**Hand-over after customer visit: vacuum coating firm**

They coat in large chambers and need an oil diffusion vacuum pump to stand upright under each chamber's valve. It runs for days at a time on a dusty shop floor. We expect to sell 60 a year. It is a middle-priced product: price counts, but a lost batch costs them more.

**Fits**
- Inlet, facing up: ISO 1609 DN630 ISO-F, 750 mm outside, 20 holes of 14 on 720.
- Outlet, facing up at one side: DN160 ISO-F, 225 mm outside, 8 holes of 11 on 200.
- Height in store, covers on: 1,150 mm at most. Nothing beyond 850 mm from the inlet's axis, except supply leads and their own hoses.
- Mass with oil: 400 kg at most, for their hoist.

**Performance**
- Air speed at least 15,000 L/s; base pressure 1 × 10⁻⁶ mbar or lower.
- Must hold against 0.3 mbar in the foreline.
- Oil reaching the chamber spoils adhesion, so keep it low.
- Ready one hour after switching on.
- Oil charge 8 litres at most.

**Services**
- 400 V three-phase, no neutral, 20 A per phase.
- Closed loop of inhibited water: 900 L/h at 25 °C, up to 3 bar. Return no hotter than 50 °C.

**Faults and service**
- A water leak into the vacuum scraps the batch and floods the chamber.
- It must switch itself off if water fails or oil runs low.
- Operators sometimes let air in while it is hot. The inside must stay in place.
- They wash the internals in solvent, and want them out through the top.
- A heater must be changed without opening the vacuum side.

**Our shop**
We are vacuum vessel welders. Tube comes in 6 m bars, and at this volume there is no money for press dies.

**Design reasoning**

**Holding 0.3 mbar at the outlet**

The foreline pressure settles the layout. I assume the boiler runs near 230 °C and 1.7 mbar; both are estimates to be tested. A jet's thrust is roughly 1.42 × pressure × throat area. The lowest ring jet has a slot 5 wide round a 240 radius, 7,618 mm². That gives 170 Pa × 0.00762 m² × 1.42 = 1.8 N, or 1.6 N downwards at 30°. Spread over the 0.098 m² between its skirt and the shell, it holds only 0.16 mbar. A stack of ring jets alone therefore fails.

A fourth ring stage would not cure that, and at the 180 spacing of the lower jets it would lift the cover's handle from 1,040 to about 1,220 mm, over the limit. I use three ring jets, and an ejector that blows into a side arm. Its 36 throat gives 170 Pa × 1,018 mm² × 1.42 = 0.25 N. Two bent cheeks narrow the arm to a throat 60 wide and 56 high, where that thrust is worth about 0.7 mbar before losses.

The ring jets' lips stand 885, 680 and 500 above the ground. Followed at 30° from the axis, the lower two jets meet the shell at about 430 and 350, within the cooled band. The top jet's line runs into the middle jet's shoulder, about 176 from the axis and 700 up, so the top jet must stand higher or flare wider before release.

**Speed against oil in the chamber**

A full baffle across the inlet would stop most oil but roughly halve the speed. I hang a water-cooled copper cap, 248 across, over the top jet only. The ring round it, less the two water legs, is about 2,680 cm². At 11.6 L/s per cm² that admits 31,000 L/s, so the jets must catch 48% to reach 15,000. That is reasonable for a good top jet, but has no margin to spare for a baffle.

For base pressure, a central chimney feeds the top jet from the middle of the boiler. Oil returning from the wall has to cross the heated floor first and loses its light fractions on the way. Everything in the vacuum is bare, nickel plated or copper. Paint stays outside.

**Shell and boiler**

The shell is S235, 650 outside with a 5 wall. Stainless costs more and conducts about a third as well, which matters between cooling turns. As a plain cylinder it buckles at about 2.6 × 200,000 × (5/650)^2.5 ÷ (828/650) = 2.1 MPa, or 21 bar. The arm's window and out-of-roundness cut that, but the load is 1 bar. A 10 wall would add 69 kg and pass the hoist's limit.

The boiler plate is 26 thick inside the shell. Simply supported under 1 bar it bows 0.2 mm. At 12 thick it would bow 2 mm and spoil the heaters' seat.

Immersed heaters would warm the oil faster, but each needs a vacuum seal and a drained boiler to change. Mine clamp underneath: three bought 230 V, 3,500 W elements in star, so no neutral is needed. The line current is 10,500 ÷ (√3 × 400) = 15.2 A. Each has 2.1 m of sheath with a 39 mm perimeter, or 4.3 W/cm². A dimpled stainless crush plate and an 8 mm clamp plate press each one up.

The charge is 6.5 L, about 20 mm over the floor. Vapour pressure and expansion lift the oil outside the stack by some 16 mm, to an estimated 143 above the ground. The arm's sill is at 145. Eight litres would spill over it.

**Keeping water out of the vacuum**

A jacket would put the water's 3 bar on the shell as well as the atmosphere. I wind a closed channel, 22 × 10 with a 1.5 wall, round the shell and weld both edges. Its 19 mm flat sees 0.5 × 0.3 × 19² ÷ 1.5² = 24 MPa. Fifteen turns lie at 40.5 pitch. Three turns need 6.2 m, so the longest lengths are 2½ turns, 5.2 m.

The cold cap's tube is one piece from outside to outside. So is the straight copper tube through the foreline baffle; a solid copper loop carries heat to it from three vanes. There is no water joint in the vacuum. A separate oil trap set beside the outlet pot would add another 225 flange and reach about 910 mm from the axis, so the baffle hangs inside the outlet pot.

One branch serves the cold cap and ten upper turns; the other serves the baffle, the pot and five lower turns. A 60 °C thermostat on each circuit and a 288 °C cut-out on the boiler lie in series with the contactor's coil.

**A stack that lifts out**

The jets are separate tiers resting on welded spacers. A 12 mm rod from the boiler floor holds them down against a rush of air. It is steel like the stack, so both grow about 2 mm when hot. The cold cap rises with them, so its tube passes through 17 bores with 2 mm round it. The tube is held in a top ring of its own, and once the rod's top nut and the ring's four screws are out, ring and cap come away together. The widest internal point, the ejector's mouth, passes the 320 radius bore with 7 mm clear.

The top ring's two handles are there to lift ring and cap, but a sling fits through them too, so they must carry the whole pump, 1,640 N each. They are bent from 20 bar and reach 51 from the ring. If the sling slips to a corner and one leg takes it all, that leg sees 1,640 × 51 ÷ 785 = 107 MPa, under half the steel's yield. A 10 bar would see eight times as much and fold. The feet are cut to the ring's curve and welded all round with a 5 throat, which sees about 40 MPa. Even one of the ring's four M10 screws alone would see only 3,290 ÷ 58 = 57 MPa.

**Making 60 a year**

Without dies, the jet tiers, jet cap, cold cap and dust covers are spun over formers, so each opens one way and has rounded corners. The shell and skirt are laser cut, rolled and seam welded. The large flange, top ring and boiler plate are turned on a vertical lathe, and flanges that distort are faced after welding. Wound channels, the cold cap's tube and the baffle's loop go through the bender, and straight lengths are sawn; bracket plates, arm and box are laser cut, and folded where needed. How the crush plates get their dimples without a die has to be worked out. Small fittings are turned. Heaters, switches, seals, glass, elbows, hose, clips and fasteners are bought.

**Assembly**

The boiler plate, skirt and rod are welded first, then the shell. Each water circuit is welded and tested before it goes over the shell, because its back is hidden afterwards. The flange, arm and brackets follow. The body is then turned over for heaters, insulation, wiring and bottom cover. Upright again, it takes chimney, tiers, cap, top ring with cold cap, foreline baffle, sight glass and hoses. The supply lead comes last, before the covers.

**Check against the brief**

- Inlet and outlet patterns: met, 750 outside with 20 holes of 14 on 720, and 225 with 8 of 11 on 200.
- Height: met, 1,040 over the cover's handle, stored off its stand. Reach: met, about 735 at the short hose.
- Mass: 335 kg as drawn, with oil, so the sealed box, terminal covers and whatever of the stand is hoisted with it must stay within 65 kg.
- Speed, base pressure, oil reaching the chamber: to be tested once the top jet clears the middle one.
- Foreline 0.3 mbar: to be tested; 0.7 is the figure without losses.
- Ready in an hour: to be tested. Plate and oil need about 9.5 MJ, or 15 minutes; jets and losses come on top.
- Oil: met, 6.5 L.
- Supply: met, 15.2 A.
- Water: return temperature met if 900 L/h flows. Even if one branch with half the flow took all 10.5 kW, it would warm by 20 K to 45 °C; the branches must be set evenly. The channels hold 3 bar, but whether that drives 900 L/h through the pump is to be tested.
- Water leak into the vacuum: every water joint is outside, but the cold cap's tube flexes 2 mm at each heating, so its life is to be tested.
- Self switch-off: the switches are wired in, but their trip times are to be tested, and it needs the contactor in the customer's cabinet to stay off until reset.
- Air let in hot: to be tested. The rod yields near 20 kN cold and 15 kN at 230 °C, but I don't know what pressure difference the open jets allow; that has to be worked out first.
- Internals out through the top: met for the jet stack, cold cap and foreline baffle; missed for the arm's two cheeks and the boiler floor's rod, pin and lugs, which are welded in and must be washed in place. The cheeks must become loose pieces that come out through the outlet pot; their passage has to be worked out, and a fixing that lets little gas back past them and holds in a rush of air. Will the customer accept washing the rod, pin and lugs with the boiler floor?
- Heater change without opening the vacuum: missed so far. The heaters come off from below and leave the vacuum shut, but the pump must hang or be raised, since the bottom cover's bolts clear the ground by only 2 mm. It needs a stand that carries it by the four brackets under the valve from installation on, since lifting it onto one later would open the vacuum, and nobody may reach under a pump on the hoist. Stand and brackets have to be worked out for up to 400 kg, and the customer asked how much height the valves leave.
- Running for days: not shown; oil loss and the heat at seals and leads have to be measured over such a run.
- Price: not costed, and still has to be, at 60 a year.

Weak spots, all still open: the sill stands only about 2 mm over the estimated running level, so that level is to be tested and overfilling matters; if it runs higher, the sill must rise or the charge shrink. The terminal box and the heater room are vented, so shop dust gets in and has to be cleaned out. Dust on live terminals can arc, so the pump isn't fit for the dusty floor yet: the box must be closed and sealed and the heaters' terminals need ceramic covers; the closed box's temperature has then to be tested. Both have to be worked out. The lowest port in the box's back runs into the fold, where no seal seats, the conduit opens into the heater room, and the heaters' terminals have only 2 to 3 mm of thread left to hold a cover. The channels are plain steel and depend on the inhibitor, so the customer must say whether his suits steel next to copper. The pot's flange is 10 thick, under the standard's 16, and must be thickened or shown to hold its seal. Resetting a water thermostat means isolating the pump and opening the box; the sealed box must bring the reset outside.

I have yet to put the stand, the sealed box with the terminal covers, the loose cheeks and a top jet that clears the middle one into the model that follows. I won't release it without all four.

design.py (build123d, millimetres) builds the pieces and their assembly, and ends with product, the parts list, where each made piece names the folder of its shop programs. Its other words: bodies: what moves as one, the first standing still; joins: how the copies of a body hold; joints: a tree, each at 0 in the pose drawn; after: joints that move first; loose: taken away before the rest moves; cables: drawn only; order: each copy with the way it comes from, and how far; show: about six seconds of the product at work; along: threaded on before the wire is fixed; in_place: wound, tied or threaded where it sits; yearly: how many are made in a year; spec: the ratings, loads, sizes and flows of such a product; harnesses: wires and cables with their ends, holds and runs, cut to length; fills: oil, gas, sand, potting or vacuum in a vessel, not drawn. Part 1 of 2:

FILE: design.py
"""Oil diffusion vacuum pump DN630: three ring jets and an ejector, 10.5 kW, water cooled."""
from math import asin, cos, degrees, radians, sin, sqrt, tan

from build123d import *


# Body. Heights are from the floor, angles about z from the arm.
SHELL_R, WALL = 325, 5
BORE_R = SHELL_R - WALL
SKIRT_R, SKIRT_T, SKIRT_H = 335, 4, 81
SHELL_Z = SKIRT_H + 12
FLOOR_Z = SKIRT_H + 26  # boiler floor, level with the sight tube's bore so that it drains dry
WELD_PLAY = 0.5  # of a piece in its seat; it is tacked against one side
PLATE = 8  # arm roof, webs and heater clamps
COVER_T = 1.5  # dust covers; the inlet's lies sunk in the top ring
COVER_SINK, GRIP_D, GRIP_W, GRIP_H = 9.5, 6, 120, 40

# Inlet: ISO 1609 DN630 ISO-F
INLET_D, INLET_BORE, INLET_PCD, INLET_HOLE, INLET_N = 750, 651, 720, 14, 20
RECESS, INLET_WEB, INLET_CORD = 4.5, 5.6, 7
FLANGE_Z, FLANGE_T, FLANGE_SOCKET = 935, 24, 12
SHELL_H = FLANGE_Z + FLANGE_SOCKET - SHELL_Z
RING_Z, RING_T = FLANGE_Z + FLANGE_T + INLET_WEB, 42
TOP_Z, PORT_H, SEAT_R = RING_Z + RING_T, 22, 372
PORT_Z = RING_Z + PORT_H
RING_SCREW_AT, RING_SCREW_SINK = 45, 11
GAUGE_AT, GAUGE_D, GAUGE_L, GAUGE_NUT_D, GAUGE_NUT_H, GAUGE_PLUG_L = -27, 22, 38, 30, 20, 18
GAUGE_STOP, GAUGE_BORE = 26, 10  # a gauge's tube stands on this shoulder
SLEEVE_Y, SLEEVE_D, SLEEVE_L = 25, 30, 112
PORT_BORE, SLEEVE_RELIEF = 17, 95  # room for the cold cap's tubes to rise 2 with the hot stack
GLAND_BORE, GLAND_SEAT, GLAND_DEEP, GLAND_NOSE, GLAND_ROOM, COLLAR, COLLAR_D = 13, 17.2, 6.5, 5, 2.5, 3, 19  # quick coupling for a tube of 12.7
GLAND_GAP = GLAND_ROOM + GLAND_NOSE - GLAND_DEEP  # the follower's collar stands clear, so the nut bears on the O-ring
FINE, THREAD_L, NUT_THREAD, NUT_DEEP = 1.5, 16, 14.5, 17
HANDLE_AT, HANDLE_D, HANDLE_W, HANDLE_R = -105, 20, 120, 421  # a sling fits through, so each carries half the pump

# Water
CHANNEL_W, CHANNEL_H, CHANNEL_T, CHANNEL_R, CAP_T = 10, 22, 1.5, 2, 2  # closed section
CHANNEL = {"type": "box", "w": CHANNEL_W, "h": CHANNEL_H, "wall": CHANNEL_T, "r": CHANNEL_R}
COIL_R, COIL_OUT = SHELL_R + CHANNEL_W / 2, SHELL_R + CHANNEL_W
COIL_Z, COIL_AT, PITCH = 277, -102, 40.5
START_ARC, END_ARC, LONG_ARC, SHORT_ARC = 46, 896, 899, 867  # degrees of helix in a length; bars are 6 m, so three more seams lie at the back
SECOND = 5 * 360  # where the upper circuit begins
BOSS_IN = 3  # degrees from a channel's end
G14, G14_PITCH, G14_CORE, G14_DEEP = 13.157, 1.337, 11.8, 11  # ISO 228 G1/4
BOSS_D, BOSS_L, SPIGOT_D = 20, 15, 14
HOSE_D, HOSE_BORE, ELBOW_H, ELBOW_L, HOSE_IN = 12, 8, 11, 24, 12
TUBE_D, TUBE_T, TUBE_END, UNION_X = 12.7, 2, 575, 610
LOOP_R, LOOP_Y, LOOP_DROP, LOOP_BEND = 70, 15, 32, 30

# Arm and foreline: DN160 ISO-F
POT_X, POT_D, POT_T = 572, 165, 4
ARM_R, ARM_TOP, ARM_SLOPE, ARM_LAP = 122, 215, 3, 2
ARM_FLOOR, ARM_FLOOR_T = 145, 15  # the sill lies above the oil's running level
ARM_X = sqrt(SHELL_R**2 - (ARM_R - WALL) ** 2)
ROOF_Z = ARM_TOP - PLATE
THROAT_W, THROAT_L, FUNNEL_L, FUNNEL_ANGLE, CHEEK_T, CHEEK_NOTCH = 60, 60, 120, 12, 3, 8  # the ejector's diffuser
FUNNEL_X, MOUTH_Y = FUNNEL_L * cos(radians(FUNNEL_ANGLE)), THROAT_W / 2 + FUNNEL_L * sin(radians(FUNNEL_ANGLE))
KNEE_X, CHEEK_Y = sqrt(SHELL_R**2 - MOUTH_Y**2) + FUNNEL_X + CHEEK_T / 2 * sin(radians(FUNNEL_ANGLE)), (THROAT_W + CHEEK_T) / 2
WINDOW_HALF = degrees(asin((MOUTH_Y - 2) / SHELL_R))
FORE_D, FORE_BORE, FORE_PCD, FORE_HOLE, FORE_N, FORE_WEB, FORE_CORD = 225, 153, 200, 11, 8, 3.9, 5.3
FORE_Z, FORE_T, FORE_SOCKET = 403, 10, 2  # thinner than the standard's 16; the foreline sits on the baffle ring
INLET_OUTER, FORE_OUTER = 702, 186  # the seals' outer rings bear the flanges just inside their bolts
BAFFLE_Z, BAFFLE_T, BAFFLE_AT, BAFFLE_PORT = FORE_Z + FORE_T + FORE_WEB, 31, (-105, 75), 13
POT_H, FORE_TOP = FORE_Z + FORE_SOCKET - ARM_TOP, BAFFLE_Z + BAFFLE_T
FORE_SCREW_AT, FORE_SCREW_SINK = 22.5, 9
BAND_R, BAND_FROM, BAND_ARC, BAND_BOSS = POT_D / 2 + CHANNEL_W / 2, -62, 338, -93
BAND_Z, RISER_AT, RISER_HOLE = (256, 357), -54, 6.5
RISER_L = BAND_Z[1] - BAND_Z[0] - CHANNEL_H
CROSS_D, CROSS_T, CROSS_END, BRAZE_GAP = 12, 1.5, 126, 0.05  # the water crosses the foreline in one unbroken tube
DIP_D, DIP_X, DIP_L, DIP_END, DIP_BEND = 10, 32, 170, 72, 15  # a solid loop leads the vanes' heat to it
VANE_D, VANE_T, VANE_EDGE, VANE_Z = 146, 1.5, 25, (280, 325, 370)

# Sight glass, brackets, rating plate
SIGHT_AT, SIGHT_Z, SIGHT_D, SIGHT_T, SIGHT_FROM = -51, 129, 48.3, 2, 321
SIGHT_R, SIGHT_FLANGE_D, SIGHT_FLANGE_T, SIGHT_SOCKET, SIGHT_BORE, SIGHT_PCD = 410, 76, 18, 2, 36, 63
SIGHT_HOLE, SIGHT_L = SIGHT_D + WELD_PLAY, SIGHT_R + SIGHT_SOCKET - SIGHT_FROM
SIGHT_HOLE_Z = SIGHT_Z + WELD_PLAY / 2 - SHELL_Z  # the tube lies on the bottom of its hole
GLASS_D, GLASS_T, GASKET_T, GASKET_ROOM, BEZEL_T = 50, 8, 2.5, 2, 10  # glass and gasket
GLASS_SEAT = SIGHT_FLANGE_T - GLASS_T - GASKET_ROOM
GROOVE_D, GROOVE_W, GROOVE_H = 39, 4, 2.3  # for an O-ring 39 x 3
STUB_R, STUB_D, STUB_BORE, STUB_FROM, STUB_L, STUB_SEAT, STUB_DEEP = 385, 27, 16, 20.5, 33, 22.4, 1.9
OIL_NUT_FLATS, OIL_NUT_H, PLUG_EYE = 36, 21, 12.5
BRACKET_AT, BRACKET_R, BRACKET_Z, BRACKET_H = (-146, -34, 34, 146), 405, 124, 93
POST_D, POST_T, FOOT_T, FOOT_R, FOOT_W = 26.9, 4, 15, 23, 90
LABEL_W, LABEL_H, LABEL_Z, LABEL_T = 160, 106, 187, 1
HOLDER_T, HOLDER_TOE, RIVET_IN, RIVET_HOLE = 2, 316, 8, 3.2

# Terminal box
BOX_X, BOX_DEEP, BOX_W, BOX_Z, BOX_H, BOX_R, BOX_T, BACK_T = 336, 51, 140, 432, 265, 33, 2, 4
SLOT_L, SLOT_W, SLOT_PITCH, SLOT_MID = 34, 3, (6.5, 53), 117
STANDOFF_D, STANDOFF_L, STANDOFF_TAP, STANDOFF_DRILL, PLUG_D = 14, 18, 10, 13, 44  # tapped blind before welding
BACK_X = COIL_OUT + STANDOFF_L
PANEL_X, LID_X = BACK_X + BACK_T, BOX_X + BOX_DEEP
GLAND_X, GLAND_D, GLAND_HOLE, GLAND_H, BOX_HOLE, BACK_PORT = 36, 20, 20.5, (35, 208), 5.5, 25  # conduit below, supply above
BLOCK_H, BLOCK_SCREWS, POLE_PITCH, POLE_ROW, POLE_SEAT = 146, (-54, 54), 15, 8, 11  # the block lies across the box
EARTH, EARTH_POST_L, EARTH_NUT_H, EARTH_WASHER_T = (-40, 228), 26, 4.7, 1

# Jet stack
JET_T, JET_GAP, JET_LIFT, JET_LIP, JET_BEND, FLARE, SKIRT_L, JET_PLAY = 2, 5, 18, 18, 6, 30, 40, 0.5
TOP_JET, MID_JET, LOW_JET = (75, 885), (180, 680), (240, 500)  # wall radius, lip height; each jet lands on the cooled wall
BASE_R, BASE_CONE, RETURN_D, RETURN_H, RETURN_N = 280, 360, 8, 3, 12
KEY_D, KEY_H = 16, 6  # the only notch wide enough for the pin that aims the ejector
LUG_W, LUG_H, LUG_LAND = 45, 55, 6
EJECTOR_D, EJECTOR_MOUTH, EJECTOR_T, EJECTOR_NECK, EJECTOR_Z, EJECTOR_FROM, EJECTOR_L = 42, 52, 3, 12, 178, 270, 42
CHIMNEY_R, CHIMNEY_H = 72, 690
BELL_R, BELL_H, BELL_N = 135, 80, 6  # the chimney's foot covers a seventh of the heaters, the top jet's share
SPLASH_Z, SPLASH_GAP, SPLASH_RING, SPLASH_DISC, SPLASH_POST, SPLASH_POST_D = 415, 40, (155, 237.5), (75, 185), 170, 6
SPACER_T, ROD_D, ROD_SINK, PIN_D, PIN_L, PIN_SINK, PIN_X = 3, 12, 8, 8, 20, 8, JET_T / 2 - BASE_R
CAP_TOP = TOP_JET[1] + JET_LIFT + JET_T
COLD_TOP = PORT_Z - LOOP_DROP - TUBE_D / 2
ROD_L, ROD_THREAD, NUT_TOP = 870, 80, CAP_TOP + 13.3
ROD_POINT, COLD_HOLE = 3, 15  # the cold cap finds the rod from 4 aside
CAP_SPRING = 0.3  # the upper nut springs the jet cap down to the lower one, which loads the stack with about 200 N

# Heaters
HEATER_W, HEATER_H, TAIL_D = 15, 8, 16  # flattened sheath; cold ends
HEATER_RUNS, HEATER_ENDS = range(102, 263, 32), (-42, 42, -46, 47, -50, 52, -52)  # radii, angles
SECTOR_R, SECTOR_HALF, STUD_HOLE, TAIL_HOLE, CRUSH_T = (80, 282), 58, 12, 20, 0.5
DIMPLE_L, DIMPLE_W, DIMPLE_H = 76, 3, 1.2
DIMPLES = [(134, a) for a in range(-33, 34, 22)] + [(230, a) for a in range(-40, 41, 16)]
CRUSH_Z = SKIRT_H - HEATER_H - DIMPLE_H - CRUSH_T
CLAMP_Z = CRUSH_Z - PLATE
STUDS = ((246, 0), (214, -30), (214, 30), (118, 0))  # radius, angle
STUD_IN, SWITCH_X = 12, -40
BLANKET_D, BLANKET_T, BLANKET_HOLE = 646, 20, 22  # it lies against the clamp plates; terminals and leads are in the vented room below
TAIL_Z, PAN_D, PAN_T, PAN_POST, ENTRY_AT, ENTRY_Z = 23, 656, 2, 30, 50, 27
TAIL_TIP, TAIL_SEAT = TAIL_Z - SKIRT_H + HEATER_H / 2, 8  # lugs lie on a fixed nut, so far from the terminal's tip
VENT_D, VENT_AT, VENT_CIRCLE, VENT_N = 8, range(70, 171, 4), 360, 36
NUT_Z, BLANKET_Z = CLAMP_Z - 2, CLAMP_Z - BLANKET_T
POST_TOP = BLANKET_Z - 3
PAN_Z = POST_TOP - PAN_POST - PAN_T
THIRDS = (0, 120, 240)

# Wiring
SUPPLY_D, CONDUIT_D, CONDUIT_BORE, BUNDLE_D, PILOT_D, LEAD_D = 14, 19, 14, 10, 6.5, 5  # the five leads fill 36% of the conduit
GLAND_IN, GLAND_OUT, GLAND_GRIP, CONDUIT_STOP = 10, 24, 15, 6
RING_LUG_T, TAIL_WASHER_T = 1, 0.8
CLIP_W, CLIP_T, CLIP_REACH, BOX_CLIP = 12, 1.5, 13, (52, 72)  # a long tab leaves room for the driver; band and liner drawn as one
LEAD_POST_L, LEAD_POST_STUD, LEAD_POST_TAP = 30, 7, 9
TRUNK_POSTS = [(245, ENTRY_AT - 4), (100, ENTRY_AT - 9)]  # radius, angle: for all five leads, then for the boiler switch's pair
PHASE_POSTS = [(165, a) for a in range(-40, 161, 40)]
POST_HOLES = TRUNK_POSTS + PHASE_POSTS[:3]  # tapped in every clamp plate, so that all are alike
WALL_CLIPS = ((ENTRY_AT - 3.5, 0, 90), (30, 8, 160), (63, 2, 90))  # angle, turn of the channel, swing of the clip: one for the conduit, two for the supply
PLUG_AT, PLUG_R = 66, 560  # the supply lead reaches the floor well away from the hot skirt

LOW = (Align.CENTER, Align.CENTER, Align.MIN)
CUT = Mode.SUBTRACT


def polar(r, angle, *z):
    return (r * cos(radians(angle)), r * sin(radians(angle)), *z)


def radial(angle, r, z, side=0):
    """A place whose z points outward and whose x points down."""
    return Rot(Z=angle) * Pos(r, side, z) * Rot(Y=90)


def helix_z(along):
    return COIL_Z + PITCH * along / 360


RISER_HOLES = [polar(BAND_R, RISER_AT - BAND_FROM + a) for a in (-3, 3)]
FORE_SCREWS = [polar(FORE_PCD / 2, FORE_SCREW_AT + 90 * i) for i in range(4)]
RING_PORTS = [(0, -SLEEVE_Y, SLEEVE_D), (0, SLEEVE_Y, SLEEVE_D), (GAUGE_AT, 0, GAUGE_D)]
STANDOFF_Z = [helix_z(360 * turn - COIL_AT) for turn in (5, 9, 6, 4)]  # box, box, upper circuit's switch, lower circuit's switch
EARTH_POST_Z = helix_z(360 * 8 - COIL_AT)
RIVETS = [(y * (LABEL_W / 2 - RIVET_IN), z * (LABEL_H / 2 - RIVET_IN)) for y in (-1, 1) for z in (-1, 1)]
TAILS = [(HEATER_RUNS[i], HEATER_ENDS[i]) for i in (0, -1)]
SLOTS = [(BOX_DEEP / 2 + (i - 1.5) * SLOT_PITCH[0], SLOT_MID + (j - 1.5) * SLOT_PITCH[1]) for j in range(4) for i in range(4)]
REAR_SLOTS = SLOTS[4:12]  # between the glands
BACK_HOLES = [(0, z - BOX_Z) for z in STANDOFF_Z[:2]] + [EARTH]
BACK_PORTS = [(0, z - BOX_Z) for z in (EARTH_POST_Z, *STANDOFF_Z[2:])]
ARM_SEAT = Pos(SHELL_R, 0, ARM_FLOOR) * Rot(Y=-ARM_SLOPE) * Pos(X=-SHELL_R)  # the arm's floor drains to the boiler
STUD_PLACES = [polar(r, a + turn) for r, a in STUDS for turn in THIRDS]
POST_PLACES = [polar(*post) for post in TRUNK_POSTS + PHASE_POSTS]


def rod(d, z0, z1, mode=Mode.ADD):
    with Locations((0, 0, z0)):
        Cylinder(d / 2, z1 - z0, align=LOW, mode=mode)


def hexagon(flats, z0, z1, mode=Mode.ADD):
    add(Solid.extrude(Face(Wire.make_polygon([polar(flats / sqrt(3), 60 * i, z0) for i in range(6)])), (0, 0, z1 - z0)), mode=mode)


def holes(circle, n, d, z0, z1, start=0):
    with PolarLocations(circle / 2, n, start):
        rod(d, z0, z1, CUT)


def rim(p, d, *heights):
    return [e for e in p.edges().filter_by(GeomType.CIRCLE) if abs(e.radius - d / 2) < 0.01 and any(abs(e.arc_center.Z - z) < 0.01 for z in heights)]


def ring(d, bore, h):
    with BuildPart() as p:
        rod(d, 0, h)
        if bore:
            rod(bore, 0, h, CUT)
    return p.part


def bent(path, d, bore=0):
    with BuildPart() as p:
        with BuildSketch(Plane(path @ 0, z_dir=path % 0)):
            Circle(d / 2)
            if bore:
                Circle(bore / 2, mode=CUT)
        sweep(path=path)
    return p.part


# ---- Body

def make_shell():
    with BuildPart() as p:
        add(ring(2 * SHELL_R, 2 * BORE_R, SHELL_H))
        with BuildSketch(Plane.XZ.rotated((0, 0, -WINDOW_HALF))):
            with Locations((SHELL_R, ARM_FLOOR - SHELL_Z)):
                Rectangle(4 * WALL, ROOF_Z - ARM_FLOOR, align=LOW[1:])
        revolve(axis=Axis.Z, revolution_arc=2 * WINDOW_HALF, mode=CUT)
        with Locations(radial(SIGHT_AT, 0, SIGHT_HOLE_Z)):
            rod(SIGHT_HOLE, 0, SHELL_R, CUT)
    return p.part


def make_skirt():
    with BuildPart() as p:
        add(ring(2 * SKIRT_R, 2 * (SKIRT_R - SKIRT_T), SKIRT_H))
        with Locations(radial(ENTRY_AT, 0, ENTRY_Z)):
            rod(GLAND_HOLE, 0, SKIRT_R, CUT)  # cable entry
        with Locations(*[radial(a, SHELL_R, ENTRY_Z) for a in VENT_AT]):
            rod(VENT_D, 0, SKIRT_R - SHELL_R + 1, CUT)
    return p.part


def make_boiler_plate():
    top = FLOOR_Z - SKIRT_H
    with BuildPart() as p:
        rod(2 * SKIRT_R, 0, SHELL_Z - SKIRT_H)
        chamfer(rim(p, 2 * SKIRT_R, 0, SHELL_Z - SKIRT_H), 1)
        rod(2 * (BORE_R - WELD_PLAY), 0, top)
        rod(ROD_D + 0.2, top - ROD_SINK, top, CUT)
        with Locations(*STUD_PLACES):
            rod(10, 0, STUD_IN + 2.5, CUT)
            rod(8.5, 0, STUD_IN + 5, CUT)
        with Locations((PIN_X, 0)):
            rod(PIN_D + 0.2, top - PIN_SINK, top, CUT)
    return p.part


def make_inlet_flange():
    with BuildPart() as p:
        add(ring(INLET_D, 2 * BORE_R, FLANGE_T))
        chamfer(rim(p, INLET_D, 0, FLANGE_T), 1.5)
        rod(2 * (SHELL_R + WELD_PLAY), 0, FLANGE_SOCKET, CUT)
        rod(INLET_BORE, FLANGE_T - RECESS, FLANGE_T, CUT)
        holes(INLET_PCD, INLET_N, INLET_HOLE, 0, FLANGE_T)
        holes(INLET_PCD, 4, 10, 0, FLANGE_T, RING_SCREW_AT)
    return p.part


def make_bracket_web():
    with BuildPart() as p:
        Box(BRACKET_R - POST_D / 2 - SHELL_R, BRACKET_H, PLATE, align=Align.MIN)
    return p.part


def make_bracket_tube():
    return ring(POST_D, POST_D - 2 * POST_T, BRACKET_H)


def make_bracket_foot():
    root = sqrt(SHELL_R**2 - (FOOT_W / 2) ** 2)
    with BuildPart() as p:
        with BuildSketch():
            with BuildLine():
                nose = CenterArc((BRACKET_R, 0), FOOT_R, -75, 150)
                Polyline(nose @ 1, (root, FOOT_W / 2), (root, -FOOT_W / 2), nose @ 0)
            make_face()
            Circle(SHELL_R, mode=CUT)
            with Locations((BRACKET_R, 0)):
                Circle(9, mode=CUT)  # for an M16 jacking bolt
        extrude(amount=FOOT_T)
    return p.part


def make_plate_holder():
    with BuildPart() as p:
        with BuildSketch(Plane.XZ):
            with BuildLine():
                x, z = COIL_OUT + HOLDER_T / 2, -1.5 * HOLDER_T
                FilletPolyline((x, LABEL_H), (x, z), (HOLDER_TOE, z), radius=1.5 * HOLDER_T)
            trace(line_width=HOLDER_T)
        extrude(amount=LABEL_W / 2, both=True)
        rod(2 * SHELL_R, -10, 0, CUT)
        with Locations(*[radial(0, COIL_OUT, LABEL_H / 2 + z, y) for y, z in RIVETS]):
            rod(RIVET_HOLE, 0, HOLDER_T, CUT)
    return p.part


def make_rating_plate():
    with BuildPart() as p:
        with BuildSketch():
            RectangleRounded(LABEL_W - 2, LABEL_H - 2, 2)
            with Locations(*RIVETS):
                Circle(RIVET_HOLE / 2, mode=CUT)
        extrude(amount=LABEL_T)
    return p.part


# ---- Water

def channel(path):
    with BuildPart() as p:
        with BuildSketch(Plane(path @ 0, x_dir=(1, 0, 0), z_dir=path % 0)):
            RectangleRounded(CHANNEL_W, CHANNEL_H, CHANNEL_R)
            RectangleRounded(CHANNEL_W - 2 * CHANNEL_T, CHANNEL_H - 2 * CHANNEL_T, CHANNEL_R - CHANNEL_T, mode=CUT)
        sweep(path=path, is_frenet=True)
    return p.part


def coil(arc):
    return channel(Edge.make_helix(PITCH, PITCH * arc / 360, COIL_R))


def ported_coil(arc):
    with BuildPart() as p:
        add(coil(arc))
        with Locations(radial(BOSS_IN, COIL_R, PITCH * BOSS_IN / 360)):
            rod(SPIGOT_D, 0, CHANNEL_W, CUT)
    return p.part


def make_coil_end():
    return ported_coil(END_ARC)


def make_coil_start():
    return ported_coil(START_ARC)


def make_long_coil():
    return coil(LONG_ARC)


def make_short_coil():
    return coil(SHORT_ARC)


def band(riser_side):
    with BuildPart() as p:
        add(channel(Edge.make_circle(BAND_R, start_angle=0, end_angle=BAND_ARC)))
        with Locations(radial(BAND_BOSS - BAND_FROM, BAND_R, 0)):
            rod(SPIGOT_D, 0, CHANNEL_W, CUT)
        with Locations(*[(x, y, riser_side * CHANNEL_H / 2) for x, y in RISER_HOLES]):
            rod(RISER_HOLE, -3, 3, CUT)
    return p.part


def make_lower_band():
    return band(1)


def make_upper_band():
    return band(-1)


def make_riser():
    return channel(Edge.make_line((0, 0, 0), (0, 0, RISER_L)))


def make_channel_cap():
    with BuildPart() as p:
        Box(CHANNEL_W, CHANNEL_H, CAP_T, align=LOW)
    return p.part


def make_water_boss():
    with BuildPart() as p:
        rod(BOSS_D, 0, BOSS_L)
        chamfer(rim(p, BOSS_D, BOSS_L), 0.5)
        rod(SPIGOT_D - 0.1, -CHANNEL_T, 0)
        rod(G14_CORE, -CHANNEL_T, BOSS_L, CUT)
        rod(G14, BOSS_L - G14_DEEP, BOSS_L, CUT)
    return p.part


def hose_leg(z, length):
    with Locations(radial(0, 0, z)):
        rod(13, 0, length - HOSE_IN)
        hexagon(17, length - HOSE_IN, length)
        rod(HOSE_BORE, 0, length, CUT)
        rod(HOSE_D, length - HOSE_IN, length, CUT)


def elbow_body(p):
    rod(15, 0, ELBOW_H + 8)
    fillet(rim(p, 15, ELBOW_H + 8), 2)
    hose_leg(ELBOW_H, ELBOW_L)
    rod(9, -8, ELBOW_H + 4.5, CUT)


def make_hose_elbow():
    with BuildPart() as p:
        rod(G14, -8, 0)
        hexagon(17, 0, 4)
        elbow_body(p)
    return p.part


def make_baffle_elbow():
    with BuildPart() as p:
        hexagon(17, -HOSE_IN, 0)
        rod(CROSS_D, -HOSE_IN, 0, CUT)
        elbow_body(p)
    return p.part


def make_tube_elbow():
    knee = UNION_X - TUBE_END
    with BuildPart() as p:
        rod(16, -23, knee + 9)
        fillet(rim(p, 16, knee + 9), 2)
        hexagon(18, 4, 14)
        hose_leg(knee, 40)
        rod(TUBE_D, -23, 0, CUT)
        rod(10, 0, knee + 5, CUT)
    return p.part


def hose(first, last, *through):
    (a, b), (d, c) = [[(e * Pos(x, 0, ELBOW_H)).position for x in (ELBOW_L - HOSE_IN, ELBOW_L + 2)] for e in (first, last)]
    with BuildLine() as path:
        Line(a, b)
        Spline(b, *through, c, tangents=(b - a, d - c), tangent_scalars=(1, 1))
        Line(c, d)
    return bent(path.wire(), HOSE_D, HOSE_BORE)


def make_long_hose():
    return hose(ELBOWS[0], ELBOWS[4], (60, -361, 272), (137, -345, 300), (193, -315, 342), (252, -273, 376), (312, -225, 351), (373, -182, 312), (459, -136, 270))


def make_short_hose():
    return hose(ELBOWS[5], ELBOWS[7], (660, -110, 352), (722, -55, 344), (716, 26, 368), (680, 100, 412))


# ---- Arm and foreline

def arm_plate(t):
    with BuildPart() as p:
        with BuildSketch():
            SlotCenterToCenter(2 * POT_X, 2 * (ARM_R - ARM_LAP))
            split(bisect_by=Plane.YZ)
            Circle(SHELL_R, mode=CUT)
        extrude(amount=t)
    return p.part


def make_arm_floor():
    return arm_plate(ARM_FLOOR_T)


def make_arm_roof():
    with BuildPart() as p:
        add(arm_plate(PLATE))
        with Locations((POT_X, 0)):
            rod(POT_D - 2 * POT_T, 0, PLATE, CUT)
    return p.part


def make_arm_wall():
    with BuildPart() as p:
        with BuildSketch():
            SlotCenterToCenter(2 * POT_X, 2 * ARM_R)
            SlotCenterToCenter(2 * POT_X, 2 * (ARM_R - WALL), mode=CUT)
            split(bisect_by=Plane.YZ.offset(ARM_X))
        extrude(amount=-ROOF_Z)
        split(bisect_by=Plane(Pos(Z=-ROOF_Z) * ARM_SEAT))
    return p.part


def cheek(side):
    """Two lead from the shell's window to a throat that the ejector's jet fills; oil behind them drains through the notch."""
    mouth, floor = Rot(Z=-side * FUNNEL_ANGLE) * Pos(X=-FUNNEL_L), Plane(Pos(-KNEE_X, 0, -ROOF_Z) * ARM_SEAT)
    with BuildPart() as p:
        with BuildSketch():
            with BuildLine():
                FilletPolyline(mouth.position, (0, 0), (THROAT_L, 0), radius=1.5 * CHEEK_T)
            trace(line_width=CHEEK_T)
        extrude(amount=ROOF_Z, dir=(0, 0, -1))
        split(bisect_by=floor)
        with Locations(mouth * radial(90, 0, ARM_FLOOR - ROOF_Z)):
            rod(CHEEK_NOTCH, -CHEEK_T, CHEEK_T, CUT)
    return p.part


def make_front_cheek():
    return cheek(-1)


def make_rear_cheek():
    return cheek(1)


def make_pot():
    return ring(POT_D, POT_D - 2 * POT_T, POT_H)


def make_pot_flange():
    with BuildPart() as p:
        add(ring(FORE_D, FORE_BORE, FORE_T))
        chamfer(rim(p, FORE_D, 0, FORE_T), 0.5)
        rod(POT_D + WELD_PLAY, 0, FORE_SOCKET, CUT)
        holes(FORE_PCD, FORE_N, FORE_HOLE, 0, FORE_T)
        holes(FORE_PCD, 4, 6, 0, FORE_T, FORE_SCREW_AT)
    return p.part


def make_baffle_ring():
    with BuildPart() as p:
        add(ring(FORE_D, FORE_BORE, BAFFLE_T))
        chamfer(rim(p, FORE_D, 0, BAFFLE_T), 0.5)
        holes(FORE_PCD, FORE_N, FORE_HOLE, 0, BAFFLE_T)
        holes(FORE_PCD, 4, 6.6, 0, BAFFLE_T, FORE_SCREW_AT)
        holes(FORE_PCD, 4, 11, BAFFLE_T - FORE_SCREW_SINK, BAFFLE_T, FORE_SCREW_AT)
        with Locations(radial(BAFFLE_AT[0], 0, BAFFLE_PORT)):
            rod(CROSS_D + 2 * BRAZE_GAP, -CROSS_END, CROSS_END, CUT)
    return p.part


def make_baffle_tube():
    return ring(CROSS_D, CROSS_D - 2 * CROSS_T, 2 * CROSS_END)


def baffle_path():
    with BuildLine() as path:
        FilletPolyline((DIP_END, 0, 0), (DIP_X, 0, 0), (DIP_X, 0, -DIP_L), (-DIP_X, 0, -DIP_L), (-DIP_X, 0, 0), (-DIP_END, 0, 0), radius=DIP_BEND)
    return path.wire()


def make_baffle_loop():
    return bent(baffle_path(), DIP_D)


def make_baffle_vane():
    with BuildPart() as p:
        with BuildSketch():
            Circle(VANE_D / 2)
            split(bisect_by=Plane.XZ.offset(-VANE_EDGE))
            with Locations((-DIP_X, VANE_EDGE), (DIP_X, VANE_EDGE)):
                SlotCenterToCenter(2 * VANE_EDGE, DIP_D + 0.2, rotation=90, mode=CUT)
        extrude(amount=VANE_T)
    return p.part


def centring_ring(bore, web):
    with BuildPart() as p:
        rod(bore - 0.3, -2, web + 2)
        rod(bore + 5, 0, web)
        rod(bore - 5, -2, web + 2, CUT)
    return p.part


def outer_ring(d, bore, web, cord):
    """Its lips ride on the O-ring, which spreads into the groove between them."""
    lips = bore + 5 + 2 * (cord - 0.4)
    with BuildPart() as p:
        add(ring(d, lips, web))
        rod(lips + 6, 0.6, web - 0.6, CUT)
    return p.part


def make_inlet_centring_ring():
    return centring_ring(INLET_BORE, INLET_WEB)


def make_pot_centring_ring():
    return centring_ring(FORE_BORE, FORE_WEB)


# ---- Jet stack

def mandrel(corners, bend=JET_BEND):
    """The inside of a spun piece, from its centre to its rim."""
    with BuildLine() as line:
        FilletPolyline(*corners, radius=bend)
    return line.wire()


def spun(inside, t=JET_T):
    with BuildPart() as p:
        with BuildSketch(Plane.XZ):
            make_face(inside.offset_2d(t, side=Side.LEFT).edges())
        revolve(axis=Axis.Z)
    return p.part


def nozzle(wall_r, step_z):
    """The seating step's corner and the flared skirt that overhangs the tier below."""
    r, (down, out) = wall_r + JET_GAP, polar(SKIRT_L, FLARE)
    return [(r, step_z), (r, step_z - 2 * JET_LIFT), (r + out, step_z - 2 * JET_LIFT - down)]


def lip(wall_r):
    return [(wall_r - JET_LIP, -JET_T), (wall_r - JET_T, -JET_T)]


def tier_line(jet, below):
    r, step_r, step_z = jet[0] - JET_T, below[0] - JET_LIP - JET_BEND, below[1] + JET_LIFT - jet[1]
    return mandrel([*lip(jet[0]), (r, step_z + step_r - r), (step_r, step_z), *nozzle(below[0], step_z)])


def base_line():
    r, z = LOW_JET
    return mandrel([*lip(r), (r - JET_T, BASE_CONE + BASE_R - r - z), (BASE_R - JET_T, BASE_CONE - z), (BASE_R - JET_T, FLOOR_Z - z)])


def chimney_foot_line():
    return mandrel([(CHIMNEY_R - 8, -JET_T), (CHIMNEY_R + 10, -JET_T), (BELL_R - JET_T, -BELL_H / 2), (BELL_R - JET_T, -BELL_H)])


def jet_cap_line():
    return mandrel([(ROD_D / 2 + 0.25, 0), *nozzle(TOP_JET[0], 0)])


def cold_cap_line():
    return mandrel([(COLD_HOLE / 2, 0), (98, 0), (122, -125)])


def inlet_cover_line():
    return mandrel([(0, COVER_SINK), (321, COVER_SINK), (321, -COVER_T), (346, -COVER_T)], 3 * COVER_T)


def foreline_cover_line():
    return mandrel([(0, 0), (FORE_D / 2 + 1, 0), (FORE_D / 2 + 1, -8)], COVER_T)


def oil_returns(r, n, height):
    with Locations(*[radial(a, r, RETURN_H - height) for a in range(180 // n, 360, 360 // n)]):
        rod(RETURN_D, -6, 1, CUT)


def make_jet_base():
    with BuildPart() as p:
        add(spun(base_line()))
        with Locations(radial(0, BASE_R, EJECTOR_Z - LOW_JET[1])):
            rod(EJECTOR_D + WELD_PLAY, -6, 1, CUT)
        oil_returns(BASE_R, RETURN_N, LOW_JET[1] - FLOOR_Z)
        with Locations(radial(180, BASE_R, FLOOR_Z + KEY_H - LOW_JET[1])):
            rod(KEY_D, -6, 1, CUT)
    return p.part


def make_centring_lug():
    """Three on the boiler floor lead the jet base to its seat, and three the chimney."""
    with BuildPart() as p:
        with BuildSketch():
            Polygon((0, 0), (0, LUG_LAND), (LUG_LAND - LUG_W, LUG_H), (-LUG_W, LUG_H), (-LUG_W, 0), align=None)
        extrude(amount=WALL)
    return p.part


def make_middle_tier():
    return spun(tier_line(MID_JET, LOW_JET))


def make_top_tier():
    return spun(tier_line(TOP_JET, MID_JET))


def make_jet_cap():
    return spun(jet_cap_line())


def make_cold_cap():
    return spun(cold_cap_line())


def make_inlet_cover():
    return spun(inlet_cover_line(), COVER_T)


def make_foreline_cover():
    return spun(foreline_cover_line(), COVER_T)


def make_gap_spacer():
    out = JET_GAP - JET_PLAY
    with BuildPart() as p:
        with BuildSketch() as s:
            Polygon((-JET_LIP, 0), (0, 0), (0, -14), (out, -14), (out, JET_LIFT), (-JET_LIP, JET_LIFT), align=None)
            chamfer(s.vertices().sort_by(Axis((0, 0, 0), (1, 1, 0)))[-1], JET_BEND + 1)
        extrude(amount=SPACER_T)
    return p.part


def make_chimney():
    return ring(2 * CHIMNEY_R, 2 * (CHIMNEY_R - JET_T), CHIMNEY_H)


def make_chimney_foot():
    with BuildPart() as p:
        add(spun(chimney_foot_line()))
        oil_returns(BELL_R, BELL_N, BELL_H)
    return p.part


def make_ejector():
    """A throat and a widening cone; at 1.7 mbar in the boiler its thrust of 0.25 N holds over 0.5 mbar in the diffuser."""
    outside = [(EJECTOR_D / 2, 0), (EJECTOR_D / 2, EJECTOR_NECK), (EJECTOR_MOUTH / 2, EJECTOR_L)]
    with BuildPart() as p:
        with BuildSketch(Plane.XZ):
            Polygon(*outside, *[(r - EJECTOR_T, z) for r, z in reversed(outside)], align=None)
        revolve(axis=Axis.Z)
        chamfer(rim(p, EJECTOR_D - 2 * EJECTOR_T, 0), 2)
    return p.part


def make_splash_ring():
    return ring(2 * SPLASH_RING[1], 2 * SPLASH_RING[0], JET_T)


def make_splash_disc():
    return ring(2 * SPLASH_DISC[1], 2 * SPLASH_DISC[0], JET_T)


def make_splash_post():
    return ring(SPLASH_POST_D, 0, SPLASH_GAP)


def make_tie_rod():
    with BuildPart() as p:
        rod(ROD_D, 0, ROD_L)
        chamfer(rim(p, ROD_D, 0, ROD_L), ROD_POINT)
    return p.part


def make_ceramic_spacer():
    return ring(24, 12.5, COLD_TOP - JET_T - NUT_TOP)


# ---- Top ring, which carries the cold cap and the gauge port

def make_top_ring():
    with BuildPart() as p:
        add(ring(INLET_D, INLET_BORE, RING_T))
        chamfer(rim(p, INLET_D, 0, RING_T), 2)
        holes(INLET_PCD, INLET_N, INLET_HOLE, 0, RING_T)
        holes(INLET_PCD, 4, 11, 0, RING_T, RING_SCREW_AT)
        holes(INLET_PCD, 4, 18, RING_T - RING_SCREW_SINK, RING_T, RING_SCREW_AT)
        for angle, side, d in RING_PORTS:
            with Locations(radial(angle, SEAT_R, PORT_H, side)):
                rod(d + 0.2, 0, 4, CUT)
                rod(PORT_BORE, -55, 0, CUT)
    return p.part


def handle_path():
    foot, y = (INLET_D - HANDLE_D) / 2, HANDLE_W / 2
    with BuildLine() as path:
        FilletPolyline((foot, -y), (HANDLE_R, -y), (HANDLE_R, y), (foot, y), radius=2 * HANDLE_D)
    return path.wire()


def make_handle():
    with BuildPart() as p:
        add(bent(handle_path(), HANDLE_D))
        rod(INLET_D, -HANDLE_D, HANDLE_D, CUT)  # the feet fit the ring's edge
    return p.part


def cover_handle_path():
    with BuildLine() as path:
        FilletPolyline((-GRIP_W / 2, 0, 0), (-GRIP_W / 2, 0, GRIP_H), (GRIP_W / 2, 0, GRIP_H), (GRIP_W / 2, 0, 0), radius=4 * GRIP_D)
    return path.wire()


def make_cover_handle():
    return bent(cover_handle_path(), GRIP_D)


def cold_tube_path():
    with BuildLine() as path:
        Line((-LOOP_R, -LOOP_Y, -LOOP_DROP), (-LOOP_R, LOOP_Y, -LOOP_DROP))
        for s in (-1, 1):
            x, y, _ = CenterArc((0, s * LOOP_Y, -LOOP_DROP), LOOP_R, s * 45, s * 135) @ 0
            FilletPolyline((TUBE_END, s * SLEEVE_Y, 0), (290, s * SLEEVE_Y, 0), (240, s * SLEEVE_Y, -LOOP_DROP),
                           (x + s * y - SLEEVE_Y, s * SLEEVE_Y, -LOOP_DROP), (x, y, -LOOP_DROP), radius=LOOP_BEND)
    return path.wire()


def make_cold_tube():
    return bent(cold_tube_path(), TUBE_D, TUBE_D - 2 * TUBE_T)


def stub(d, length, bore=GLAND_BORE, seat=GLAND_SEAT, deep=GLAND_DEEP):
    """A weld stub with a fine thread and an O-ring seat at its free end."""
    with BuildPart() as p:
        add(ring(d, bore, length))
        chamfer(rim(p, d, length), 1)
        rod(seat, length - deep, length, CUT)
    return p.part


def nut_room(d, hole):
    rod(d, 0, NUT_THREAD, CUT)
    rod(d - FINE, 0, NUT_DEEP, CUT)
    rod(hole, 0, 2 * NUT_DEEP, CUT)


def make_gland_sleeve():
    with BuildPart() as p:
        add(stub(SLEEVE_D, SLEEVE_L))
        rod(PORT_BORE, 0, SLEEVE_RELIEF, CUT)
        with Locations((0, 0, SLEEVE_RELIEF)):
            Cone(PORT_BORE / 2, 0, 3.1, align=LOW, mode=CUT)
    return p.part


def make_gland_follower():
    with BuildPart() as p:
        rod(GLAND_SEAT - 0.1, -GLAND_NOSE, 0)
        rod(COLLAR_D, 0, COLLAR)
        rod(GLAND_BORE, -GLAND_NOSE, COLLAR, CUT)
    return p.part


def make_gland_nut():
    with BuildPart() as p:
        rod(36, 0, 27)
        chamfer(rim(p, 36, 27), 8)
        chamfer(rim(p, 36, 0), 1)
        nut_room(SLEEVE_D, GLAND_BORE)
    return p.part


def make_gauge_stub():
    with BuildPart() as p:
        add(stub(GAUGE_D, GAUGE_L, GAUGE_BORE))
        rod(GLAND_BORE, GAUGE_L - GAUGE_STOP, GAUGE_L, CUT)
    return p.part


def make_gauge_plug():
    """Its head is shut in between follower and nut."""
    with BuildPart() as p:
        rod(TUBE_D, -GAUGE_PLUG_L, 0)
        rod(COLLAR_D, 0, COLLAR)
        chamfer(rim(p, TUBE_D, -GAUGE_PLUG_L) + rim(p, COLLAR_D, COLLAR), 1)
    return p.part


def make_gauge_nut():
    with BuildPart() as p:
        rod(GAUGE_NUT_D, 0, GAUGE_NUT_H)
        chamfer(rim(p, GAUGE_NUT_D, 0, GAUGE_NUT_H), 1.5)
        nut_room(GAUGE_D, GLAND_BORE)
    return p.part


# ---- Sight glass, fill and drain

def make_sight_tube():
    with BuildPart() as p:
        add(ring(SIGHT_D, SIGHT_D - 2 * SIGHT_T, SIGHT_L))
        with Locations(radial(0, 0, STUB_R - SIGHT_FROM)):
            rod(STUB_BORE, -SIGHT_D, SIGHT_D, CUT)
    return p.part


def ungrooved_sight_flange():
    with BuildPart() as p:
        add(ring(SIGHT_FLANGE_D, SIGHT_BORE, SIGHT_FLANGE_T))
        chamfer(rim(p, SIGHT_FLANGE_D, 0, SIGHT_FLANGE_T), 0.5)
        rod(SIGHT_HOLE, 0, SIGHT_SOCKET, CUT)
        rod(GLASS_D + 0.6, GLASS_SEAT, SIGHT_FLANGE_T, CUT)
    return p.part


def make_sight_flange():
    with BuildPart() as p:
        add(ungrooved_sight_flange())
        with Locations((0, 0, GLASS_SEAT - GROOVE_H)):
            add(ring(GROOVE_D + 2 * GROOVE_W, GROOVE_D, GROOVE_H), mode=CUT)
        holes(SIGHT_PCD, 6, 6, 0, SIGHT_FLANGE_T)
    return p.part


def make_sight_ring():
    with BuildPart() as p:
        add(ring(SIGHT_FLANGE_D, 40, BEZEL_T))
        chamfer(rim(p, SIGHT_FLANGE_D, 0, BEZEL_T), 0.5)
        chamfer(rim(p, 40, BEZEL_T), 3)
        holes(SIGHT_PCD, 6, 6.6, 0, BEZEL_T)
    return p.part


def make_sight_glass():
    return ring(GLASS_D, 0, GLASS_T)


def make_glass_gasket():
    return ring(GLASS_D, 40, GASKET_T)


def plain_oil_stub():
    return stub(STUB_D, STUB_L, STUB_BORE, STUB_SEAT, STUB_DEEP)


def make_oil_stub():
    """Its saddle sits on the sight tube, and leaves no lip in the bore."""
    with BuildPart() as p:
        add(plain_oil_stub())
        with Locations(radial(0, 0, -STUB_FROM)):
            rod(SIGHT_D, -STUB_D, STUB_D, CUT)
    return p.part


def plain_oil_plug():
    with BuildPart() as p:
        rod(STUB_BORE - 0.2, -8, 18)
        chamfer(rim(p, STUB_BORE - 0.2, -8, 18), 1)
        rod(25, 0, COLLAR)
    return p.part


def make_oil_plug():
    with BuildPart() as p:
        add(plain_oil_plug())
        with Locations(radial(90, 0, PLUG_EYE)):
            rod(4, -10, 10, CUT)
    return p.part


def make_oil_nut():
    with BuildPart() as p:
        rod(42, 0, OIL_NUT_H)
        chamfer(rim(p, 42, 0, OIL_NUT_H), 2.5)
        hexagon(OIL_NUT_FLATS, 0, OIL_NUT_H, Mode.INTERSECT)
        nut_room(STUB_D, STUB_BORE)
    return p.part


# ---- Heaters

def make_heater():
    """2.1 m of sheath at 4.3 W/cm2, with a flat 7 wide on the boiler plate; three in star take 400 V."""
    with BuildLine() as path:
        for i, r in enumerate(HEATER_RUNS):
            run = CenterArc((0, 0), r, HEATER_ENDS[i], HEATER_ENDS[i + 1] - HEATER_ENDS[i])
            if r != HEATER_RUNS[-1]:
                TangentArc(run @ 1, polar(HEATER_RUNS[i + 1], HEATER_ENDS[i + 1]), tangent=run % 1)
    line = path.wire()
    with BuildPart() as p:
        with BuildSketch(Plane(line @ 0, x_dir=(0, 0, 1), z_dir=line % 0)):
            SlotOverall(HEATER_W, HEATER_H, rotation=90)
        sweep(path=line)
        with Locations(*[polar(*tail) for tail in TAILS]):
            rod(TAIL_D, TAIL_TIP + 10, HEATER_H / 2 - 1)
            rod(4, TAIL_TIP, 0)  # M4 terminal stud
            hexagon(7, TAIL_TIP + TAIL_SEAT, TAIL_TIP + 10)
    return p.part


def sector(t):
    with BuildPart() as p:
        with BuildSketch(Plane.XZ.rotated((0, 0, -SECTOR_HALF))):
            with Locations((SECTOR_R[0], 0)):
                Rectangle(SECTOR_R[1] - SECTOR_R[0], t, align=Align.MIN)
        revolve(axis=Axis.Z, revolution_arc=2 * SECTOR_HALF)
        for places, d in ((STUDS, STUD_HOLE), (TAILS, TAIL_HOLE)):
            with Locations(*[polar(*place) for place in places]):
                rod(d, 0, t, CUT)
    return p.part


def make_clamp_plate():
    with BuildPart() as p:
        add(sector(PLATE))
        with Locations(*[polar(*post) for post in POST_HOLES]):
            rod(5, 0, PLATE, CUT)
    return p.part


def make_crush_plate():
    with BuildPart() as p:
        add(sector(CRUSH_T))
        for z, mode in ((CRUSH_T, Mode.ADD), (0, CUT)):
            with BuildSketch(Plane.XY.offset(z)):
                with Locations(*[Rot(Z=a) * Pos(X=r) for r, a in DIMPLES]):
                    Rectangle(DIMPLE_L + 2 * DIMPLE_H, DIMPLE_W + 2 * DIMPLE_H)
            extrude(amount=DIMPLE_H, taper=45, mode=mode)
    return p.part


def make_bottom_cover():
    with BuildPart() as p:
        rod(PAN_D, 0, PAN_T)
        with Locations(*STUD_PLACES[:3]):
            rod(11, 0, PAN_T, CUT)
        holes(VENT_CIRCLE, VENT_N, VENT_D, 0, PAN_T)
    return p.part


def make_insulation():
    tails = [polar(r, a + turn) for r, a in TAILS for turn in THIRDS]
    with BuildPart() as p:
        rod(BLANKET_D, 0, BLANKET_T)
        for places, d in (([*STUD_PLACES, (SWITCH_X, 0)], BLANKET_HOLE), (tails + POST_PLACES, TAIL_HOLE)):
            with Locations(*places):
                rod(d, 0, BLANKET_T, CUT)
    return p.part


def make_thermal_switch():
    with BuildPart() as p:
        rod(5, -7, 0)
        hexagon(17, 0, 3)
        rod(16, 3, 14)
        with Locations((0, -5, 14), (0, 5, 14)):
            Box(6.3, 0.8, 8, align=LOW)
    return p.part


# ---- Terminal box

def arch(inset):
    with BuildSketch() as s:
        Rectangle(BOX_W - 2 * inset, BOX_H - inset, align=LOW[1:])
        fillet(s.vertices().group_by(Axis.Y)[-1], BOX_R - inset)
    return s.sketch


def make_box_hood():
    with BuildPart() as p:
        with BuildSketch(Plane.YZ):
            add(arch(0))
            add(arch(BOX_T), mode=CUT)
        extrude(amount=BOX_DEEP)
        for side, slots in ((1, SLOTS), (-1, REAR_SLOTS)):
            with BuildSketch(Plane.XZ):
                with Locations(*slots):
                    SlotOverall(SLOT_L, SLOT_W, rotation=90)
            extrude(amount=side * BOX_W, mode=CUT)
        with Locations(*[radial(90, 0, h, -GLAND_X) for h in GLAND_H]):
            rod(GLAND_HOLE, 0, BOX_W, CUT)
    return p.part


def make_box_back():
    with BuildPart() as p:
        with BuildSketch(Plane.XZ):
            with BuildLine():
                FilletPolyline((BACK_T / 2, BOX_H), (BACK_T / 2, BACK_T / 2), (LID_X - BACK_X, BACK_T / 2), radius=1.5 * BACK_T)
            trace(line_width=BACK_T)
        extrude(amount=BOX_W, both=True)
        with BuildSketch(Plane.YZ):
            add(arch(BOX_T))
        extrude(amount=BOX_DEEP, mode=Mode.INTERSECT)
        for places, d in ((BACK_HOLES, BOX_HOLE), (BACK_PORTS, BACK_PORT)):
            with Locations(*[radial(0, 0, z, y) for y, z in places]):
                rod(d, 0, 2 * BACK_T, CUT)
        with Locations(*[radial(0, 0, BLOCK_H, y) for y in BLOCK_SCREWS]):
            rod(4, 0, BACK_T, CUT)
        with Locations(radial(0, 0, BOX_CLIP[1], BOX_CLIP[0])):
            rod(5, 0, BACK_T, CUT)
    return p.part


def make_box_lid():
    with BuildPart() as p:
        with BuildSketch():
            add(arch(0))
            with Locations(*BACK_HOLES[:2]):
                Circle(BOX_HOLE / 2, mode=CUT)
        extrude(amount=BOX_T)
    return p.part


def standoff(length):
    with BuildPart() as p:
        rod(STANDOFF_D, 0, length)
        rod(4.2, length - STANDOFF_DRILL, length, CUT)
        rod(5, length - STANDOFF_TAP, length, CUT)
    return p.part


def make_standoff():
    return standoff(STANDOFF_L)


def make_earth_post():
    """It stands through the box's back, so that its lug and lead clear the port's edge."""
    return standoff(EARTH_POST_L)

def make_terminal_block():
    """Each pole is a link with two M4 screws, one lug to a screw."""
    with BuildPart() as p:
        Box(120, 30, 8, align=LOW)
        with GridLocations(POLE_PITCH, 0, 7, 1):
            Box(2, 30, 20, align=LOW)
        with GridLocations(POLE_PITCH, 0, 6, 1):
            Box(10, 25, POLE_SEAT, align=LOW)
        with GridLocations(POLE_PITCH, 2 * POLE_ROW, 6, 2):
            rod(4, POLE_SEAT, POLE_SEAT + RING_LUG_T)
            rod(8, POLE_SEAT + RING_LUG_T, POLE_SEAT + RING_LUG_T + 3)
        with Locations(*[(x, 0) for x in BLOCK_SCREWS]):
            rod(4.5, 0, 8, CUT)
    return p.part


def gland(bore, flats):
    with BuildPart() as p:
        rod(GLAND_D, -GLAND_IN, 0)
        rod(flats - 3, 0, GLAND_OUT)
        hexagon(flats, 0, 5)
        hexagon(flats, 10, 20)
        rod(bore, -GLAND_IN, GLAND_OUT, CUT)
    return p.part


def make_cable_gland():
    return gland(SUPPLY_D, 24)


def make_conduit_fitting():
    """The conduit ends on a shoulder, and the leads leave by a rounded throat."""
    with BuildPart() as p:
        add(gland(CONDUIT_BORE, 26))
        rod(CONDUIT_D, CONDUIT_STOP, GLAND_OUT, CUT)
        fillet(rim(p, CONDUIT_BORE, -GLAND_IN), 1.5)
    return p.part


def clip_eye(d):
    """The middle of a P-clip's loop, z along what it holds."""
    return Pos(CLIP_REACH + d / 2, 0, CLIP_T + d / 2) * Rot(X=90)


def p_clip(d):
    with BuildPart() as p:
        rod(CLIP_W, 0, CLIP_T)
        Box(CLIP_REACH + d / 2, CLIP_W, CLIP_T, align=(Align.MIN, *LOW[1:]))
        rod(5.3, 0, CLIP_T, CUT)
        with Locations(clip_eye(d)):
            Cylinder(d / 2 + CLIP_T, CLIP_W)
            Cylinder(d / 2, CLIP_W, mode=CUT)
    return p.part


def make_lead_post():
    """It carries a clip below the insulation, and keeps the clamp plate's heat from it."""
    with BuildPart() as p:
        hexagon(14, 0, LEAD_POST_L)
        rod(5, -LEAD_POST_STUD, 0)
        rod(5, LEAD_POST_L - LEAD_POST_TAP, LEAD_POST_L, CUT)
    return p.part


def make_supply_plug():
    with BuildPart() as p:
        rod(PLUG_D, 20, 95)
        chamfer(rim(p, PLUG_D, 20), 8)
        hexagon(24, 0, 20)
        rod(PLUG_D - 6, 75, 95, CUT)
        with PolarLocations(12, 6):
            rod(4, 75, 92)
    return p.part


def make_lid_pillar():
    with BuildPart() as p:
        hexagon(8, 0, LID_X - PANEL_X)
        rod(5, -10, 0)
        rod(5, LID_X - PANEL_X - 12, LID_X - PANEL_X, CUT)
    return p.part


# ---- Standard parts

def o_ring(bore, cord):
    return Torus((bore + cord) / 2, cord / 2)


def stud(d, length):
    with BuildPart() as p:
        rod(d, -length, 0)
    return p.part


def make_rivet():
    grip = LABEL_T + HOLDER_T
    with BuildPart() as p:
        with Locations((0, 0, -1)):
            Sphere(2.8)
        split(bisect_by=Plane.XY)
        mirror(about=Plane.XY.offset(-grip / 2))
        rod(3, -grip, 0)
    return p.part


def screw(d, length, head_d, head_h, key):
    with BuildPart() as p:
        rod(head_d, 0, head_h)
        chamfer(rim(p, head_d, head_h), d / 10)
        rod(d, -length, 0)
        hexagon(key, head_h / 2, head_h, CUT)
    return p.part


def bolt(d, length, flats, head_h):
    with BuildPart() as p:
        hexagon(flats, 0, head_h)
        rod(d, -length, 0)
    return p.part


def nut(d, flats, h):
    with BuildPart() as p:
        hexagon(flats, 0, h)
        rod(d, 0, h, CUT)
    return p.part


# ---- Places

def on_helix(along):
    return Pos(Z=helix_z(along)) * Rot(Z=COIL_AT + along)


FLIP = Rot(X=180)
SEAM = SECOND + START_ARC + SHORT_ARC + LONG_ARC
COIL_ENDS = [on_helix(0), on_helix(2 * END_ARC) * FLIP, on_helix(SECOND), on_helix(SEAM + LONG_ARC + END_ARC) * FLIP]
BANDS = [Pos(POT_X, 0, z) * Rot(Z=BAND_FROM) for z in BAND_Z]
LEAD_ANGLE = degrees(PITCH / radians(360) / COIL_R)
CAPS = [e * Pos(X=COIL_R) * Rot(X=90 + LEAD_ANGLE) for e in COIL_ENDS]
CAPS += [b * Rot(Z=a) * Pos(X=BAND_R) * Rot(X=turn) for b in BANDS for a, turn in ((0, 90), (BAND_ARC, -90))]
BOSSES = [e * radial(BOSS_IN, COIL_OUT, PITCH * BOSS_IN / 360) for e in COIL_ENDS]
BOSSES += [b * radial(BAND_BOSS - BAND_FROM, BAND_R + CHANNEL_W / 2, 0) for b in BANDS]
ELBOWS = [b * Pos(Z=BOSS_L) * Rot(Z=turn) for b, turn in zip(BOSSES, (85, 0, 180, 180, -90, 90))]
ELBOWS += [Pos(X=POT_X) * radial(a, CROSS_END, BAFFLE_Z + BAFFLE_PORT) * Rot(Z=turn) for a, turn in zip(BAFFLE_AT, (90, -80))]
DIP = Pos(X=POT_X) * Rot(Z=BAFFLE_AT[0])
LUGS = [Rot(Z=a) * Pos(r - JET_T - JET_PLAY, WALL / 2, FLOOR_Z) * Rot(X=90) for r in (BASE_R, BELL_R) for a in THIRDS]
